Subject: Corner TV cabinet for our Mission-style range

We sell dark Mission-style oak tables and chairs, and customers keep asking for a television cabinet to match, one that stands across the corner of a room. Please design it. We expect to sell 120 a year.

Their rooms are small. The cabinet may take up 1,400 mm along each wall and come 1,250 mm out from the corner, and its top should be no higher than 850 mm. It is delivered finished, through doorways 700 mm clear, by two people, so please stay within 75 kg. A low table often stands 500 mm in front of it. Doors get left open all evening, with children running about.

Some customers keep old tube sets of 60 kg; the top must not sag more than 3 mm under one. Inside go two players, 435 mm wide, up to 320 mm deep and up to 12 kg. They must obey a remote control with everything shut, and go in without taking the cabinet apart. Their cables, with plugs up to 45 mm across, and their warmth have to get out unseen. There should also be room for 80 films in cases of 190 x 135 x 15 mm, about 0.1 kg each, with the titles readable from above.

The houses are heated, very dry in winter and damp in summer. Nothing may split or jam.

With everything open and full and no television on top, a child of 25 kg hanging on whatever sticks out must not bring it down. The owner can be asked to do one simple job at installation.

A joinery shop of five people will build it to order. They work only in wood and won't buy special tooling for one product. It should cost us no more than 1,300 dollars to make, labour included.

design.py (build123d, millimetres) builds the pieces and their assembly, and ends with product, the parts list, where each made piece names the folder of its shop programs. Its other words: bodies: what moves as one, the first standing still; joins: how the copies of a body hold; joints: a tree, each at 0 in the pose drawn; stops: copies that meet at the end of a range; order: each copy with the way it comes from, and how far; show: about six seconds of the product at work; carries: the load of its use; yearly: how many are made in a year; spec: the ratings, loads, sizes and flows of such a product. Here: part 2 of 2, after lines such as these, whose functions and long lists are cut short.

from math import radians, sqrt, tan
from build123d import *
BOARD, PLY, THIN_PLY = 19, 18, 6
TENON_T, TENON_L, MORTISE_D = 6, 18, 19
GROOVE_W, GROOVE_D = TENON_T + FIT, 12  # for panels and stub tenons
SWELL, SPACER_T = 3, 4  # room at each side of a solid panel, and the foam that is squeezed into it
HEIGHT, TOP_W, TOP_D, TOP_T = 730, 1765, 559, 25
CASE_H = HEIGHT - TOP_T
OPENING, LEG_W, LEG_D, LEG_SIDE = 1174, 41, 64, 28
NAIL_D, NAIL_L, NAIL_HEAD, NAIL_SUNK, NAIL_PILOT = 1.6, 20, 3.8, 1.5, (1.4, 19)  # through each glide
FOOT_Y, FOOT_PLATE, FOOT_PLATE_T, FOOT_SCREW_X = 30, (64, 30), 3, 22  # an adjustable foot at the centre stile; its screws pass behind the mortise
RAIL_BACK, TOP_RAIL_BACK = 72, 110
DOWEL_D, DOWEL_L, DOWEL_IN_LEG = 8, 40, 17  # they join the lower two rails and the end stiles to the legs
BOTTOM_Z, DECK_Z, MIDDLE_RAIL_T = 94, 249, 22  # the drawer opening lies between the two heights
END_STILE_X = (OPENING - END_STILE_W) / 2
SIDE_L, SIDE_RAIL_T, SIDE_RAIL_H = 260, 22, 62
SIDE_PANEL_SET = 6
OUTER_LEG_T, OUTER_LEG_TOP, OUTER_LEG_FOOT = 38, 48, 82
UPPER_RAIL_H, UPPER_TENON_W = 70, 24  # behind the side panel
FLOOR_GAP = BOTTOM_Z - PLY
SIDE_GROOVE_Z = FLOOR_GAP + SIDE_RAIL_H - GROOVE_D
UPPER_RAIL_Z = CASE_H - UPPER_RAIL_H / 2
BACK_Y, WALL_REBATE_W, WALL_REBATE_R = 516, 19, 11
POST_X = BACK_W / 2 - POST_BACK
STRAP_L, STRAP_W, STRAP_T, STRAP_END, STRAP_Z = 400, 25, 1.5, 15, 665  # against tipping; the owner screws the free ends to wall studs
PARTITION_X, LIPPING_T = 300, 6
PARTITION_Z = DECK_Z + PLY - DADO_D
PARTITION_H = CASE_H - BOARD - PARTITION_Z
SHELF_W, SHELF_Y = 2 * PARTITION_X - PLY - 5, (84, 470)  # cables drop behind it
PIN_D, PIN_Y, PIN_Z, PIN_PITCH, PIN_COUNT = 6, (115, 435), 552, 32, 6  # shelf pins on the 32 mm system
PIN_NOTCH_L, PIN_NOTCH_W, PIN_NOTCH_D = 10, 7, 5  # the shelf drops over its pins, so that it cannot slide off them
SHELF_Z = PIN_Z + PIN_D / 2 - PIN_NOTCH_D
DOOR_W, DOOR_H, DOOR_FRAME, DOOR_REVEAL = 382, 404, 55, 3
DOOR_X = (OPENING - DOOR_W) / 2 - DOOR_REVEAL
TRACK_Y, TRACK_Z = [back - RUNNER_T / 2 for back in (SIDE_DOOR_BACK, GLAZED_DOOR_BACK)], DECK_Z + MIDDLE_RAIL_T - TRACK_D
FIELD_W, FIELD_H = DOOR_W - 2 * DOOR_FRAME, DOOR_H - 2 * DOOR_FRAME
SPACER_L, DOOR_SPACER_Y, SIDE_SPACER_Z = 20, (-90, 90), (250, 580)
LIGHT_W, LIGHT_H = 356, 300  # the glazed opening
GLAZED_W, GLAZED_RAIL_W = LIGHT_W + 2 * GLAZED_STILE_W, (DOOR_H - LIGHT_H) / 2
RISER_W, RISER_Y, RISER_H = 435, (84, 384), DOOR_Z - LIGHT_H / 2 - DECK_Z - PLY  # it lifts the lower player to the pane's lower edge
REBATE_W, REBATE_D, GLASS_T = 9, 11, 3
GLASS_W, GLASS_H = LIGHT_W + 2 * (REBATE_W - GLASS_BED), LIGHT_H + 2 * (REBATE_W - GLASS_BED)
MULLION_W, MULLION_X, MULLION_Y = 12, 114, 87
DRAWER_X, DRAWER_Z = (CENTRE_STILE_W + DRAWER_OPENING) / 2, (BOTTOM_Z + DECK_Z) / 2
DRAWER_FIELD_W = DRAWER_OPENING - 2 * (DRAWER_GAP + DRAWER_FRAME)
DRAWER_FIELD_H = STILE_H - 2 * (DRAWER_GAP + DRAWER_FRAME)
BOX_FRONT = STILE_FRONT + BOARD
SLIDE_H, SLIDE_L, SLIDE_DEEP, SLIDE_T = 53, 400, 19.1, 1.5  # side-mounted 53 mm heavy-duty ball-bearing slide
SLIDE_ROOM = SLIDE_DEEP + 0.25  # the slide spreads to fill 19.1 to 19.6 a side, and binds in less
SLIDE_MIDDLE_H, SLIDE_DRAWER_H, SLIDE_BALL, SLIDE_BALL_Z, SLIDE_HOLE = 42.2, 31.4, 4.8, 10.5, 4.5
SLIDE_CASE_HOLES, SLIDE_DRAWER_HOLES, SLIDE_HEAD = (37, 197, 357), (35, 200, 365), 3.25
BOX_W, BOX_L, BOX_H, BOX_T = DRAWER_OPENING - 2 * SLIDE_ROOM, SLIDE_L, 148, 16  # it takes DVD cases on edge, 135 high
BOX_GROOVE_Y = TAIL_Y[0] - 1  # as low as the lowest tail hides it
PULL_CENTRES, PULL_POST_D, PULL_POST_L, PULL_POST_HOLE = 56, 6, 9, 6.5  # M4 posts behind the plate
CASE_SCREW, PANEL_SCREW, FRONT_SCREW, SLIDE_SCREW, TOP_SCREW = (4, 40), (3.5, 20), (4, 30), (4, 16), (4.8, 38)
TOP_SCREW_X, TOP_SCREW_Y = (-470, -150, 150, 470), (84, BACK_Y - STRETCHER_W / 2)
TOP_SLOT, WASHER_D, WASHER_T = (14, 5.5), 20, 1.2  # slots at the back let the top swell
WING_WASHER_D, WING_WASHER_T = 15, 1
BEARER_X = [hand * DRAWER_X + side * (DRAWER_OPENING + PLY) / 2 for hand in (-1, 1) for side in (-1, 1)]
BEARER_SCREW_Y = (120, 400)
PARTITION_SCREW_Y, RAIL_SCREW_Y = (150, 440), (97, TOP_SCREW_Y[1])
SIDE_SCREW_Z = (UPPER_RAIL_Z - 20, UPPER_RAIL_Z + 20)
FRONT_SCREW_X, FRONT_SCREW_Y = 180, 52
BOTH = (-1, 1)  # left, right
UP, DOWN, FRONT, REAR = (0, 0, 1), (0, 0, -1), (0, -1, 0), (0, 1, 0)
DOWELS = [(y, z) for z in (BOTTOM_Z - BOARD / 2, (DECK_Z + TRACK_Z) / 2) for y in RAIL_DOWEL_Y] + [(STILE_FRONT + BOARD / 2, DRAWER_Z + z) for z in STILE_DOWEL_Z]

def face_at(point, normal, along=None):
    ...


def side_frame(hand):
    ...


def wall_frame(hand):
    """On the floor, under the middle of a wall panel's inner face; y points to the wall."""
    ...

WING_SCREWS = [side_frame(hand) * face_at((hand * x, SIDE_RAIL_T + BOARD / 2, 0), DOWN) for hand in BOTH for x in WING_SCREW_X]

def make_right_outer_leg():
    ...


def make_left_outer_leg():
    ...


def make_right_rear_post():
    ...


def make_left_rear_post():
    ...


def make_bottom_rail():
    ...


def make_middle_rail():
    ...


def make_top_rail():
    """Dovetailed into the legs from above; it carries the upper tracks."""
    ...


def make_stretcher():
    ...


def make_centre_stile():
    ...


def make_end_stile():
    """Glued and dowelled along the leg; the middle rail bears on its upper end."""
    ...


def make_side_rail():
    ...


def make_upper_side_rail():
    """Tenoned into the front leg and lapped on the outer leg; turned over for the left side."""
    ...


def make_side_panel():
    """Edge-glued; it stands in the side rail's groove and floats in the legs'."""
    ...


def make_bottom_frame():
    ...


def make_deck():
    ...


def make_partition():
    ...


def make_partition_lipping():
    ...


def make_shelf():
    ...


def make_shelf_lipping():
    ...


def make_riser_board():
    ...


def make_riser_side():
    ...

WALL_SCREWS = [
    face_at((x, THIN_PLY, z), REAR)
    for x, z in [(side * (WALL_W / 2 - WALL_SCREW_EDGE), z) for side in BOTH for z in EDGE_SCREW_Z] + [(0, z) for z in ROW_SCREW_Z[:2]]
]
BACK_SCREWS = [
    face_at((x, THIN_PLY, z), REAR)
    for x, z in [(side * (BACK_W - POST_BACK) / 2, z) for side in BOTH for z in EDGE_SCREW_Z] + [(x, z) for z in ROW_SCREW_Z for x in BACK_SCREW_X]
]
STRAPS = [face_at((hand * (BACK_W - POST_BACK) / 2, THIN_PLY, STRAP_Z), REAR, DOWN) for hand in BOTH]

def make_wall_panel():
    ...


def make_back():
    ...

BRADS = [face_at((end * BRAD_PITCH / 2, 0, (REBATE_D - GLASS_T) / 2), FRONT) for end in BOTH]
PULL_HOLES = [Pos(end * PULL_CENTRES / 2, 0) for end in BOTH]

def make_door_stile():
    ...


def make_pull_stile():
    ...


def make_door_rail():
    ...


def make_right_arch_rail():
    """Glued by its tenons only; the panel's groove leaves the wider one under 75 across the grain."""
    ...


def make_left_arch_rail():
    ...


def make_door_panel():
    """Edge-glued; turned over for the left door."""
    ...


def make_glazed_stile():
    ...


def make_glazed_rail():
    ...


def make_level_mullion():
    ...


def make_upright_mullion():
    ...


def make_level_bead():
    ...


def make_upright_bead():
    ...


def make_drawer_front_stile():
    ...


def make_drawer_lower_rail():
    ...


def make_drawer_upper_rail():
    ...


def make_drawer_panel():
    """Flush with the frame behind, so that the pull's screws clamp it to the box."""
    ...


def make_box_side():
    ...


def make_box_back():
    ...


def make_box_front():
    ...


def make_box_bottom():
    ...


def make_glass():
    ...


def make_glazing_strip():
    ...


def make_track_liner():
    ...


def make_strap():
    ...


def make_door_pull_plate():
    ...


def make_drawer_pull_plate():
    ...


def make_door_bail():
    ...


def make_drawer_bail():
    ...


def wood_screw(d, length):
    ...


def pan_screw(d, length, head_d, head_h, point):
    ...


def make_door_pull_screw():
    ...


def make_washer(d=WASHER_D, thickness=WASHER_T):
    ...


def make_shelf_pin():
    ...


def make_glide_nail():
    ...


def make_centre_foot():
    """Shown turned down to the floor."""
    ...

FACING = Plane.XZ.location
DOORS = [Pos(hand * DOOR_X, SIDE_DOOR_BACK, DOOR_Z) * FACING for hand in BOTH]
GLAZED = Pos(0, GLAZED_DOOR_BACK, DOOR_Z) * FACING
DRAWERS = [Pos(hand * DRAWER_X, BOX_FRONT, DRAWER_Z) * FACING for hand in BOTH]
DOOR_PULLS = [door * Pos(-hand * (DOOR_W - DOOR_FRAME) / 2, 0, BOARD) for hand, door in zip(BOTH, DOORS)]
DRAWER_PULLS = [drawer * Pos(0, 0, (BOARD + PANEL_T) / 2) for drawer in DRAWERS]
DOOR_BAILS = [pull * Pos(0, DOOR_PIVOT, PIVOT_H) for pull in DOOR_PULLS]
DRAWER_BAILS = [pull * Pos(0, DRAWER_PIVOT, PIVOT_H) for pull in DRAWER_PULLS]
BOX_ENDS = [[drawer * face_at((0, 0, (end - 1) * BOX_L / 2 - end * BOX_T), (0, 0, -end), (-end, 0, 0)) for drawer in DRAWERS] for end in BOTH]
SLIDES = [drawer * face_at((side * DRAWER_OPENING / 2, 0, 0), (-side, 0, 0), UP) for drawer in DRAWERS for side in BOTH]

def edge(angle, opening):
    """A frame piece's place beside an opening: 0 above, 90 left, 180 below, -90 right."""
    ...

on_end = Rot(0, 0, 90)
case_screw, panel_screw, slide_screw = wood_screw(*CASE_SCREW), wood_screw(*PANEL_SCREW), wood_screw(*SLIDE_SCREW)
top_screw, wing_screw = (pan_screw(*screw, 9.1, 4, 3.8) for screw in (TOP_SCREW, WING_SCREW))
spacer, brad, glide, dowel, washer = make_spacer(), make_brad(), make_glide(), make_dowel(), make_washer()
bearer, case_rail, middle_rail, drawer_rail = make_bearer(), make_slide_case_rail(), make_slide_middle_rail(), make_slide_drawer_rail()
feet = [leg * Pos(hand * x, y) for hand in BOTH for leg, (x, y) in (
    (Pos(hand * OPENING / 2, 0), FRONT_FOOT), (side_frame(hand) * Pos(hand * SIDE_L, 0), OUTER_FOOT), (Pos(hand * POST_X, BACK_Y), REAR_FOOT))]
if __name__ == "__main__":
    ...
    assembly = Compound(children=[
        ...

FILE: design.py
        side_frame(-1) * Pos(-SIDE_L, 0) * make_left_outer_leg(),  # Left outer leg-1
        side_frame(1) * Pos(SIDE_L, 0) * make_right_outer_leg(),  # Right outer leg-1
        Pos(-POST_X, BACK_Y) * make_left_rear_post(),  # Left rear post-1

        Pos(POST_X, BACK_Y) * make_right_rear_post(),  # Right rear post-1
        Pos(0, 0, BOTTOM_Z - BOARD) * make_bottom_rail(),  # Bottom rail-1
        Pos(0, 0, DECK_Z) * make_middle_rail(),  # Middle rail-1
        Pos(0, 0, CASE_H - BOARD) * make_top_rail(),  # Top rail-1
        Pos(0, 0, CASE_H - BOARD) * make_stretcher(),  # Stretcher-1
        Pos(0, BOX_FRONT, DRAWER_Z) * FACING * on_end * make_centre_stile(),  # Centre stile-1
        *[Pos(hand * END_STILE_X, BOX_FRONT, DRAWER_Z) * FACING * Rot(0, 0, 90 * hand) * make_end_stile() for hand in BOTH],  # End stile
        *[face_at((hand * (OPENING / 2 + DOWEL_IN_LEG - DOWEL_L / 2), y, z), (1, 0, 0)) * dowel for hand in BOTH for y, z in DOWELS],  # Dowel
        *[Pos(0, y, TRACK_Z) * make_track_liner() for y in TRACK_Y],  # Track liner
        *[side_frame(hand) * Pos(hand * SIDE_L / 2, 0, FLOOR_GAP) * make_side_rail() for hand in BOTH],  # Side rail
        *[side_frame(hand) * Pos(0, SIDE_RAIL_T, UPPER_RAIL_Z) * Rot(0, 90 - 90 * hand, 0) * make_upper_side_rail() for hand in BOTH],  # Upper side rail
        *[side_frame(hand) * Pos(hand * SIDE_L / 2, SIDE_PANEL_SET, SIDE_GROOVE_Z) * make_side_panel() for hand in BOTH],  # Side panel
        *[side_frame(hand) * Pos(hand * SIDE_L / 2 + side * (SIDE_L / 2 + GROOVE_D - SWELL + SPACER_T / 2), SIDE_PANEL_SET + TENON_T, z) * FACING * spacer
          for hand in BOTH for side in BOTH for z in SIDE_SPACER_Z],  # Side spacer
        Pos(0, 0, FLOOR_GAP) * make_bottom_frame(),  # Bottom frame-1
        Pos(0, 0, DECK_Z) * make_deck(),  # Deck-1
        Pos(0, sum(RISER_Y) / 2, DECK_Z + RISER_H) * make_riser_board(),  # Riser board-1
        *[Pos(hand * (RISER_W - PLY) / 2, sum(RISER_Y) / 2, DECK_Z + PLY) * make_riser_side() for hand in BOTH],  # Riser side
        *[Pos(x, 0, DRAWER_Z) * bearer for x in BEARER_X],  # Bearer
        *[Pos(hand * PARTITION_X, 0, PARTITION_Z) * make_partition() for hand in BOTH],  # Partition
        *[Pos(hand * PARTITION_X, RAIL_BACK + LIPPING_T, PARTITION_Z + PARTITION_H / 2) * FACING * on_end * make_partition_lipping()
          for hand in BOTH],  # Partition lipping
        Pos(0, 0, SHELF_Z) * make_shelf(),  # Shelf-1
        Pos(0, SHELF_Y[0], SHELF_Z + PLY / 2) * FACING * make_shelf_lipping(),  # Shelf lipping-1
        *[face_at((hand * (PARTITION_X - PLY / 2), y, PIN_Z), (-hand, 0, 0)) * make_shelf_pin() for hand in BOTH for y in PIN_Y],  # Shelf pin
        *[wall_frame(hand) * make_wall_panel() for hand in BOTH],  # Wall panel
        Pos(0, BACK_Y) * make_back(),  # Back-1
        *[foot * glide for foot in feet],  # Glide
        *[foot * face_at((0, 0, NAIL_SUNK), DOWN) * make_glide_nail() for foot in feet],  # Glide nail
        Pos(0, FOOT_Y) * make_centre_foot(),  # Centre foot-1
        *[face_at((hand * FOOT_SCREW_X, FOOT_Y, BOTTOM_Z - BOARD - FOOT_PLATE_T), DOWN) * slide_screw for hand in BOTH],  # Foot screw
        *[face_at((x, y, FLOOR_GAP), DOWN) * case_screw for x in BEARER_X for y in BEARER_SCREW_Y],  # Bottom screw
        *[Pos(x, y, DECK_Z + PLY) * case_screw for x in BEARER_X for y in BEARER_SCREW_Y],  # Deck screw
        *[face_at((hand * PARTITION_X, y, DECK_Z), DOWN) * case_screw for hand in BOTH for y in PARTITION_SCREW_Y],  # Partition screw
        *[Pos(hand * PARTITION_X, y, CASE_H) * case_screw for hand in BOTH for y in RAIL_SCREW_Y],  # Rail screw
        *[side_frame(hand) * face_at((hand * (SIDE_L + OUTER_LEG_T / 2), SIDE_RAIL_T + BOARD, z), REAR) * case_screw
          for hand in BOTH for z in SIDE_SCREW_Z],  # Side screw
        *[wall_frame(hand) * place * panel_screw for hand in BOTH for place in WALL_SCREWS],  # Wall screw
        *[Pos(0, BACK_Y) * place * panel_screw for place in BACK_SCREWS],  # Back screw
        *[face_at((x, TOP_SCREW_Y[1], CASE_H - BOARD), DOWN) * washer for x in TOP_SCREW_X],  # Washer

        *[face_at((x, y, CASE_H - BOARD - under), DOWN) * top_screw for y, under in zip(TOP_SCREW_Y, (0, WASHER_T)) for x in TOP_SCREW_X],  # Top screw
        *[Pos(0, 0, CASE_H - UPPER_RAIL_H) * place * make_washer(WING_WASHER_D, WING_WASHER_T) for place in WING_SCREWS],  # Wing washer
        *[Pos(0, 0, CASE_H - UPPER_RAIL_H - WING_WASHER_T) * place * wing_screw for place in WING_SCREWS],  # Wing screw
        *[Pos(0, BACK_Y) * place * make_strap() for place in STRAPS],  # Strap
        *[Pos(0, BACK_Y + STRAP_T) * place * washer for place in STRAPS],  # Strap washer
        *[Pos(0, BACK_Y + STRAP_T + WASHER_T) * place * top_screw for place in STRAPS],  # Strap screw
        *[door * edge(-90 * hand, FIELD_W) * make_door_stile() for hand, door in zip(BOTH, DOORS)],  # Door stile
        *[door * edge(90 * hand, FIELD_W) * make_pull_stile() for hand, door in zip(BOTH, DOORS)],  # Pull stile
        *[door * edge(180, FIELD_H) * make_door_rail() for door in DOORS],  # Door rail
        DOORS[0] * edge(0, FIELD_H) * make_left_arch_rail(),  # Left arch rail-1
        DOORS[1] * edge(0, FIELD_H) * make_right_arch_rail(),  # Right arch rail-1
        *[door * Pos(0, 0, BOARD / 2) * Rot(0, 90 - 90 * hand, 0) * make_door_panel() for hand, door in zip(BOTH, DOORS)],  # Door panel
        *[door * Pos(side * (FIELD_W / 2 + GROOVE_D - SWELL + SPACER_T / 2), y, (BOARD - TENON_T) / 2) * spacer
          for door in DOORS for side in BOTH for y in DOOR_SPACER_Y],  # Door spacer
        *[pull * make_door_pull_plate() for pull in DOOR_PULLS],  # Door pull plate
        *[pivot * make_door_bail() for pivot in DOOR_BAILS],  # Door bail
        *[pull * on_end * hole * face_at((0, 0, -BOARD), DOWN) * make_door_pull_screw() for pull in DOOR_PULLS for hole in PULL_HOLES],  # Door pull screw
        *[GLAZED * edge(angle, LIGHT_W) * make_glazed_stile() for angle in (90, -90)],  # Glazed stile
        *[GLAZED * edge(angle, LIGHT_H) * make_glazed_rail() for angle in (180, 0)],  # Glazed rail
        *[GLAZED * Pos(0, side * MULLION_Y, REBATE_D) * make_level_mullion() for side in BOTH],  # Level mullion
        *[GLAZED * Pos(side * MULLION_X, 0, REBATE_D) * on_end * make_upright_mullion() for side in BOTH],  # Upright mullion
        GLAZED * Pos(0, 0, REBATE_D - GLASS_T) * make_glass(),  # Glass-1
        GLAZED * Pos(0, 0, REBATE_D - GLASS_T) * make_glazing_strip(),  # Glazing strip-1
        *[GLAZED * edge(angle, LIGHT_H) * make_level_bead() for angle in (180, 0)],  # Level bead

        *[GLAZED * edge(angle, LIGHT_W) * make_upright_bead() for angle in (90, -90)],  # Upright bead
        *[GLAZED * edge(angle, light) * place * brad for angle, light in ((180, LIGHT_H), (0, LIGHT_H), (90, LIGHT_W), (-90, LIGHT_W)) for place in BRADS],  # Brad
        *[drawer * edge(angle, DRAWER_FIELD_W) * make_drawer_front_stile() for drawer in DRAWERS for angle in (90, -90)],  # Drawer front stile
        *[drawer * edge(180, DRAWER_FIELD_H) * make_drawer_lower_rail() for drawer in DRAWERS],  # Drawer lower rail
        *[drawer * edge(0, DRAWER_FIELD_H) * make_drawer_upper_rail() for drawer in DRAWERS],  # Drawer upper rail
        *[drawer * make_drawer_panel() for drawer in DRAWERS],  # Drawer panel
        *[place * make_box_back() for place in BOX_ENDS[0]],  # Box back
        *[place * make_box_front() for place in BOX_ENDS[1]],  # Box front
        *[drawer * face_at((side * (BOX_W / 2 - BOX_T), 0, -BOX_L / 2), (-side, 0, 0), (0, 0, side)) * make_box_side()
          for drawer in DRAWERS for side in BOTH],  # Box side
        *[Pos(hand * DRAWER_X, BOX_FRONT + BOX_L / 2, DRAWER_Z + BOX_GROOVE_Y - GROOVE_W / 2) * make_box_bottom() for hand in BOTH],  # Box bottom
        *[place * Pos(end * FRONT_SCREW_X, FRONT_SCREW_Y) * wood_screw(*FRONT_SCREW) for place in BOX_ENDS[1] for end in BOTH],  # Front screw
        *[pull * make_drawer_pull_plate() for pull in DRAWER_PULLS],  # Drawer pull plate
        *[pivot * make_drawer_bail() for pivot in DRAWER_BAILS],  # Drawer bail
        *[place * hole * pan_screw(4, 25, 8, 3.1, 0.5) for place in BOX_ENDS[1] for hole in PULL_HOLES],  # Drawer pull screw
        *[slide * case_rail for slide in SLIDES],  # Slide case rail
        *[slide * middle_rail for slide in SLIDES],  # Slide middle rail
        *[slide * drawer_rail for slide in SLIDES],  # Slide drawer rail
        *[slide * Pos(-x, 0, SLIDE_HEAD) * slide_screw for slide in SLIDES for x in SLIDE_CASE_HOLES],  # Bearer screw
        *[slide * face_at((-x, 0, SLIDE_ROOM - SLIDE_HEAD), DOWN) * slide_screw for slide in SLIDES for x in SLIDE_DRAWER_HOLES],  # Box screw
    ])


def share(k, **counts):
    """The copies that belong to the k-th side, door, drawer or slide; counts gives how many it has of each piece."""
    return [f"{piece.replace('_', ' ')}-{k * count + n + 1}" for piece, count in counts.items() for n in range(count)]


def put(copies, way, travel=40):
    return {"put": [copies] if isinstance(copies, str) else copies, "from": way, "travel": travel}


def glued(these, those):
    return [[a, b, "glue"] for a in these for b in those]


def made(material, finish, *names):
    return {name: {"folder": name.lower().replace(" ", "_"), "material": material, "finish": finish} for name in names}


def bought(what, *names, **more):
    return {name: {"bought": what, **more} for name in names}


def pull_unit(name, what, angle):
    own = dict(material="zinc", finish="#1c2126 paint")
    posts = [(Rot(0, 0, angle) * hole).position for hole in PULL_HOLES]
    threads = [{"male": False, "d": 4, "pitch": 0.7, "from": post - (0, 0, PULL_POST_L), "to": post} for post in posts]
    return bought(what, f"{name} pull plate", threads=threads, **own) | bought(what, f"{name} bail", **own)


STAINED, DARK = "#8c4a16 stained oak", "#2e1208 stained oak"  # outside, and in the bays
LEFT, RIGHT = (-1, 0, 0), (1, 0, 0)
HANDS = list(zip((0, 1), BOTH, ("Left", "Right")))
SLIDE = "heavy-duty three-rail drawer slide on balls, 53 x 19.1, with end stops and a hold-in detent, 400 long, 100 kg a pair"
SLIDE_OWN = dict(material="zinc steel", finish="zinc steel")
GLAZED_TRAVEL = (OPENING - GLAZED_W) / 2
DOOR_TRAVEL = 2 * DOOR_X - DOOR_W


def leg_steps(k, hand, name):
    inward = (-hand, 0, 0)
    return [
        {"group": f"{name} leg", "steps": [{"put": [f"{name} front leg-1"]}, put(share(k, Dowel=len(DOWELS)), inward), put(share(k, End_stile=1), inward)]},
        put(f"@{name} leg", (hand, 0, 0)),
    ]


def side_steps(k, hand, name):
    along, inward = (hand, 1, 0), (-hand, 1, 0)
    spacers = share(k, Side_spacer=4)
    return [
        put(share(k, Side_rail=1), along),
        {"group": f"{name} side panel", "steps": [{"put": share(k, Side_panel=1)}, put(spacers, inward)]},
        put(f"@{name} side panel", along),
        put(share(k, Upper_side_rail=1), along),
        put(f"{name} outer leg-1", along, 80),
        put(share(k, Side_screw=2), inward, 45),
    ]


def door_step(k, hand, name):
    return {"group": f"{name} door", "steps": [
        {"put": share(k, Door_panel=1)}, put(share(k, Door_spacer=4), FRONT), put(share(k, Door_rail=1), DOWN), put(f"{name} arch rail-1", UP, 60),
        put(share(k, Door_stile=1), (hand, 0, 0)), put(share(k, Pull_stile=1), (-hand, 0, 0)),
        put(share(k, Door_pull_plate=1, Door_bail=1), FRONT), put(share(k, Door_pull_screw=2), REAR)]}


def drawer_copies(k):
    return share(k, Drawer_front_stile=2, Drawer_lower_rail=1, Drawer_upper_rail=1, Drawer_panel=1, Box_front=1, Box_back=1, Box_side=2, Box_bottom=1,
                 Front_screw=2, Drawer_pull_plate=1, Drawer_pull_screw=2, Slide_drawer_rail=2, Box_screw=6)


def slide_steps(n, way):
    outer = share(n, Slide_case_rail=1, Slide_middle_rail=1)
    return [put(outer + share(n, Slide_drawer_rail=1), way), put(share(n, Box_screw=3), way) | {"aside": dict.fromkeys(outer, (0, SLIDE_L, 0))}]


def drawer_steps(k, name):
    stiles, sides = share(k, Drawer_front_stile=2), share(k, Box_side=2)
    pulled_out = dict.fromkeys(drawer_copies(k) + share(k, Drawer_bail=1), (0, -SLIDE_L, 0))
    return [
        {"group": f"{name} drawer front", "steps": [
            {"put": share(k, Drawer_panel=1)}, put(share(k, Drawer_lower_rail=1), DOWN), put(share(k, Drawer_upper_rail=1), UP),
            put(stiles[0], LEFT), put(stiles[1], RIGHT)]},
        {"group": f"{name} drawer", "steps": [
            {"put": share(k, Box_bottom=1)}, put(share(k, Box_front=1), FRONT), put(share(k, Box_back=1), REAR), put(sides[0], LEFT), put(sides[1], RIGHT),
            put(f"@{name} drawer front", FRONT), put(share(k, Front_screw=2), REAR),
            put(share(k, Drawer_pull_plate=1, Drawer_bail=1), FRONT), put(share(k, Drawer_pull_screw=2), REAR),
            *slide_steps(2 * k, LEFT), *slide_steps(2 * k + 1, RIGHT)]},
        put(f"@{name} drawer", FRONT, SLIDE_L + 50),
        *[put(share(2 * k + n, Bearer_screw=3), way) | {"aside": pulled_out} for n, way in enumerate((RIGHT, LEFT))],
    ]


def drawn_out(name, travel):
    """A drawer's middle rails go half its way."""
    return {f"{name} {stage}": travel / 2 for stage in ("runner", "second runner", "drawer")}


def joint(kind, name, on, place, axis, **more):
    return {"name": name, "type": kind, "on": on, "moves": name, "at": place.position, "axis": axis, **more}


def slide_stage(name, on, n, **more):
    return joint("slide", name, on, SLIDES[n] * Pos(0, 0, SLIDE_BALL_Z), FRONT, range=[0, SLIDE_L / 2], **more)


product = {
    "name": "Mission corner TV cabinet",
    "yearly": 120,
    "pieces": {
        **made("oak", STAINED, "Top", "Left front leg", "Right front leg", "Left outer leg", "Right outer leg", "Left rear post", "Right rear post",
               "Bottom rail", "Middle rail", "Top rail", "Stretcher", "Centre stile", "End stile", "Side rail", "Upper side rail", "Side panel",
               "Door stile", "Pull stile", "Door rail", "Left arch rail", "Right arch rail", "Door panel",
               "Glazed stile", "Glazed rail", "Level mullion", "Upright mullion", "Level bead", "Upright bead",
               "Drawer front stile", "Drawer lower rail", "Drawer upper rail", "Drawer panel"),
        **made("oak", DARK, "Partition lipping", "Shelf lipping"),
        **made("poplar plywood", STAINED, "Bottom frame", "Wall panel"),
        **made("plywood", DARK, "Deck"),
        **made("poplar plywood", DARK, "Partition", "Shelf", "Back", "Riser board", "Riser side"),
        **made("plywood", "maple", "Bearer", "Box bottom"),
        **made("maple", "maple", "Box side", "Box front", "Box back"),
        **bought(f"tempered glass pane {GLASS_W:g} x {GLASS_H:g} x {GLASS_T}, smoked", "Glass", material="glass", finish="#140806 smoked glass"),
        **bought("self-adhesive foam glazing strip 3 x 3", "Glazing strip", material="foam", finish="black rubber"),
        **pull_unit("Door", "Mission bail pull, upright plate 32 x 110, M4", 90),
        **pull_unit("Drawer", "Mission bail pull, level plate 110 x 32, M4", 0),
        **bought(SLIDE, "Slide case rail", grams=400, **SLIDE_OWN),
        **bought(SLIDE, "Slide middle rail", grams=380, **SLIDE_OWN),
        **bought(SLIDE, "Slide drawer rail", grams=250, **SLIDE_OWN),
        **bought("self-adhesive foam panel spacer 20 x 6 x 4", "Side spacer", "Door spacer", material="foam", finish="black rubber"),
        **bought("shelf support pin 6 x 16, steel, 20 kg", "Shelf pin", material="mild steel", finish="nickel", grams=3.8),
        **bought("wood dowel 8 x 40, beech, fluted", "Dowel", material="beech", finish="beech", grams=1.34),
        **bought("self-adhesive nylon glide strip 7 x 1, cut to length", "Track liner", material="PA6", finish="#2a1c12 plastic"),
        **bought("furniture anti-tip strap, webbing 25 x 400, sold with its wall screw", "Strap", material="nylon webbing", finish="black fabric"),
        **bought("floor glide 22 x 3, nylon", "Glide", material="PA6", finish="#2a1c12 plastic"),
        **bought("adjustable furniture foot, steel, 65 to 85 high, with screw plate", "Centre foot", material="mild steel", finish="#1c2126 paint"),
        **bought("nail 1.6 x 20, flat head 3.8, steel", "Glide nail", material="mild steel wire", finish="bright steel"),
        **bought("nail 1.2 x 20, lost head 1.8, steel", "Brad", material="mild steel wire", finish="bright steel"),
        **bought("large or penny washer M5, 20 x 1.2, zinc steel", "Washer", "Strap washer", material="mild steel", finish="zinc steel"),
        **bought("large or penny washer ISO7093 M5, 15 x 1, zinc steel", "Wing washer", material="mild steel", finish="zinc steel"),
        **bought("WOOD 4x40", "Bottom screw", "Deck screw", "Partition screw", "Rail screw", "Side screw"),
        **bought("WOOD 3.5x20", "Wall screw", "Back screw"),
        **bought("WOOD 4x30", "Front screw"),
        **bought("WOOD 4x16", "Bearer screw", "Box screw", "Foot screw"),
        **bought("TAPPING 4.8x38", "Top screw", "Strap screw"),
        **bought("TAPPING 4.8x90", "Wing screw"),
        **bought("ISO10642 M4x16", "Door pull screw"),
        **bought("ISO7045 M4x25", "Drawer pull screw"),
    },
    "bodies": {
        "case": ["Top-1"],
        **{f"{name} door": [f"{name} arch rail-1", *share(k, Door_stile=1, Pull_stile=1, Door_rail=1, Door_panel=1, Door_spacer=4,
                                                             Door_pull_plate=1, Door_pull_screw=2)] for k, _, name in HANDS},
        "Glazed door": share(0, Glazed_stile=2, Glazed_rail=2, Level_mullion=2, Upright_mullion=2, Glass=1, Glazing_strip=1, Level_bead=2, Upright_bead=2, Brad=8),
        **{f"{name} {rail}": share(2 * k + n, Slide_middle_rail=1) for k, _, name in HANDS for n, rail in enumerate(("runner", "second runner"))},
        **{f"{name} drawer": drawer_copies(k) for k, _, name in HANDS},
        **{f"{name} door bail": share(k, Door_bail=1) for k, _, name in HANDS},
        **{f"{name} drawer bail": share(k, Drawer_bail=1) for k, _, name in HANDS},
    },
    "joins": [
        *glued(["Bottom rail-1", "Middle rail-1"], ["Centre stile-1"]),
        *glued(["Middle rail-1"], share(0, Track_liner=2)),
        *glued(["Bottom frame-1"], share(0, Bottom_rail=1, Side_rail=2)),
        *glued(["Deck-1"], share(0, Middle_rail=1, Partition=2)),
        *glued(["Shelf-1"], ["Shelf lipping-1"]),
        *glued(["Deck-1", "Riser board-1"], share(0, Riser_side=2)),
        *[["Shelf-1", pin, "rests"] for pin in share(0, Shelf_pin=4)],
        *glued(share(0, Glazed_stile=2), share(0, Glazed_rail=2, Level_mullion=2)),
        *glued(share(0, Upright_mullion=2), share(0, Glazed_rail=2, Level_mullion=2)),
        *glued(["Glazing strip-1"], share(0, Glazed_rail=2, Glazed_stile=2)),
        *[[wood, brad, "press"] for pieces in (share(0, Glazed_rail=2, Glazed_stile=2), share(0, Level_bead=2, Upright_bead=2))
          for n, wood in enumerate(pieces) for brad in share(n, Brad=2)],
        *[[f"{name} {leg}-1", nail, "press"] for k, _, name in HANDS for leg, nail in zip(("front leg", "outer leg", "rear post"), share(k, Glide_nail=3))],
        *[join for k, _, name in HANDS for join in (
            *glued([f"{name} front leg-1"], ["Top rail-1", *share(k, End_stile=1, Dowel=len(DOWELS))]),
            *[[wood, dowel, "glue"] for wood, dowel in zip(3 * ["Bottom rail-1"] + 3 * ["Middle rail-1"] + 2 * share(k, End_stile=1), share(k, Dowel=len(DOWELS)))],
            *glued([f"{name} front leg-1", f"{name} outer leg-1"], share(k, Side_rail=1, Upper_side_rail=1)),
            *glued([f"{name} rear post-1"], ["Bottom frame-1", "Deck-1", "Stretcher-1"]),
            *glued(share(k, Partition=1), share(k, Partition_lipping=1)),
            *glued(share(k, Side_panel=1), share(k, Side_spacer=4)),
            *glued(share(k, Door_panel=1), share(k, Door_spacer=4)),
            *glued(share(k, Door_stile=1, Pull_stile=1), [f"{name} arch rail-1", *share(k, Door_rail=1)]),
            *glued(share(k, Drawer_front_stile=2), share(k, Drawer_lower_rail=1, Drawer_upper_rail=1)),
            *glued(share(k, Box_side=2), share(k, Box_front=1, Box_back=1)))],
    ],
    "joints": [
        joint("slide", "Glazed door", "case", GLAZED, RIGHT, range=[-GLAZED_TRAVEL, GLAZED_TRAVEL]),
        *[one for k, hand, name in HANDS for one in (
            joint("slide", f"{name} door", "case", DOORS[k], (-hand, 0, 0), range=[-DOOR_REVEAL, DOOR_TRAVEL]),
            slide_stage(f"{name} runner", "case", 2 * k),
            slide_stage(f"{name} second runner", "case", 2 * k + 1, after={f"{name} runner": SLIDE_L / 2}),
            slide_stage(f"{name} drawer", f"{name} runner", 2 * k),
            joint("hinge", f"{name} door bail", f"{name} door", DOOR_BAILS[k], LEFT, slack=True),
            joint("hinge", f"{name} drawer bail", f"{name} drawer", DRAWER_BAILS[k], LEFT, slack=True))],
    ],
    "stops": [
        *[{"joint": "Glazed door", "at": hand * GLAZED_TRAVEL, "between": [*share(k, Glazed_stile=1), f"{name} front leg-1"]} for k, hand, name in HANDS],
        *[{"joint": f"{name} door", "at": -DOOR_REVEAL, "between": [*share(k, Door_stile=1), f"{name} front leg-1"]} for k, _, name in HANDS],
        *[{"joint": f"{name} door", "at": DOOR_TRAVEL, "between": share(k, Pull_stile=1) + share(1 - k, Pull_stile=1)} for k, _, name in HANDS],
    ],

    "order": [
        {"put": ["Bottom rail-1"]}, put("Centre stile-1", UP), put("Middle rail-1", UP),
        *[step for side in HANDS for step in leg_steps(*side)], put("Bottom frame-1", REAR),
        put(share(0, Bearer=4), REAR, 500), put(share(0, Bottom_screw=8), DOWN, 45),
        {"group": "deck", "steps": [
            {"put": ["Deck-1"]}, put(share(0, Partition=2), UP), put(share(0, Partition_screw=4), DOWN, 45), put(share(0, Partition_lipping=2), FRONT)]},
        put("@deck", REAR, 460), put(share(0, Deck_screw=8), UP, 45),
        {"group": "riser", "steps": [{"put": ["Riser board-1"]}, put(share(0, Riser_side=2), DOWN)]}, put("@riser", UP, 450),
        *[step for side in HANDS for step in side_steps(*side)],
        put(["Left rear post-1", "Right rear post-1"], REAR, 60), put("Stretcher-1", UP),
        {"group": "Glazed door", "steps": [
            {"put": share(0, Glazed_rail=2)}, put("Glazed stile-1", LEFT), put("Glazed stile-2", RIGHT),
            put(share(0, Level_mullion=2), REAR), put(share(0, Upright_mullion=2), REAR), put("Glazing strip-1", REAR), put("Glass-1", REAR),
            put(share(0, Level_bead=2), REAR), put(share(0, Upright_bead=2), REAR),
            *[put(share(n, Brad=2), way, 25) for n, way in enumerate((UP, DOWN, RIGHT, LEFT))]]},
        *[door_step(*side) for side in HANDS],
        put(share(0, Track_liner=2), UP), put("@Glazed door", UP, 450), put("@Left door", UP, 450), put("@Right door", UP, 450),
        put("Top rail-1", UP), put(share(0, Rail_screw=4), UP, 45),
        put("Top-1", UP), put(share(0, Washer=4), DOWN), put(share(0, Top_screw=8), DOWN, 45),
        put(share(0, Wing_washer=4), DOWN), put(share(0, Wing_screw=4), DOWN, 100),
        put(share(0, Shelf_pin=2), RIGHT), put(share(1, Shelf_pin=2), LEFT),
        {"group": "shelf", "steps": [{"put": ["Shelf-1"]}, put("Shelf lipping-1", FRONT)]}, {"put": ["@shelf"], "path": [(0, 0, 2 * PIN_NOTCH_D), (0, 450, 0)]},
        *[put(share(k, **piece), (hand, 1, 0)) for k, hand, _ in HANDS for piece in ({"Wall_panel": 1}, {"Wall_screw": len(WALL_SCREWS)})],
        put("Back-1", REAR), put(share(0, Back_screw=len(BACK_SCREWS)), REAR),
        put(share(0, Strap=2), REAR), put(share(0, Strap_washer=2), REAR), put(share(0, Strap_screw=2), REAR, 45),
        put(share(0, Glide=6), DOWN), put(share(0, Glide_nail=6), DOWN),
        put("Centre foot-1", DOWN), put(share(0, Foot_screw=2), DOWN, 45),
        *[step for k, _, name in HANDS for step in drawer_steps(k, name)],
    ],
    "show": [
        {"move": {"Left door bail": 60, "Right drawer bail": 70}, "seconds": 0.5},
        {"move": {"Left door": DOOR_TRAVEL, **drawn_out("Right", SLIDE_L)}, "seconds": 1.5},
        {"move": {"Left door": 0, **drawn_out("Right", 0)}, "seconds": 1.2},
        {"move": {"Left door bail": 0, "Right drawer bail": 0, "Left drawer bail": 70}, "seconds": 0.4},
        {"move": {"Glazed door": GLAZED_TRAVEL, **drawn_out("Left", SLIDE_L)}, "seconds": 1.3},
        {"move": {"Glazed door": 0, **drawn_out("Left", 0)}, "seconds": 1.1},
        {"move": {"Left drawer bail": 0}, "seconds": 0.3},
    ],
    "carries": [{"on": ["Top-1"], "newtons": 670}, {"on": ["Deck-1"], "newtons": 300}, {"on": ["Shelf-1"], "newtons": 150}, {"on": ["Riser board-1"], "newtons": 150},
                *[{"on": [bottom], "newtons": 100} for bottom in share(0, Box_bottom=2)]],
    "spec": {"size": [TOP_W, TOP_D, HEIGHT]},
}
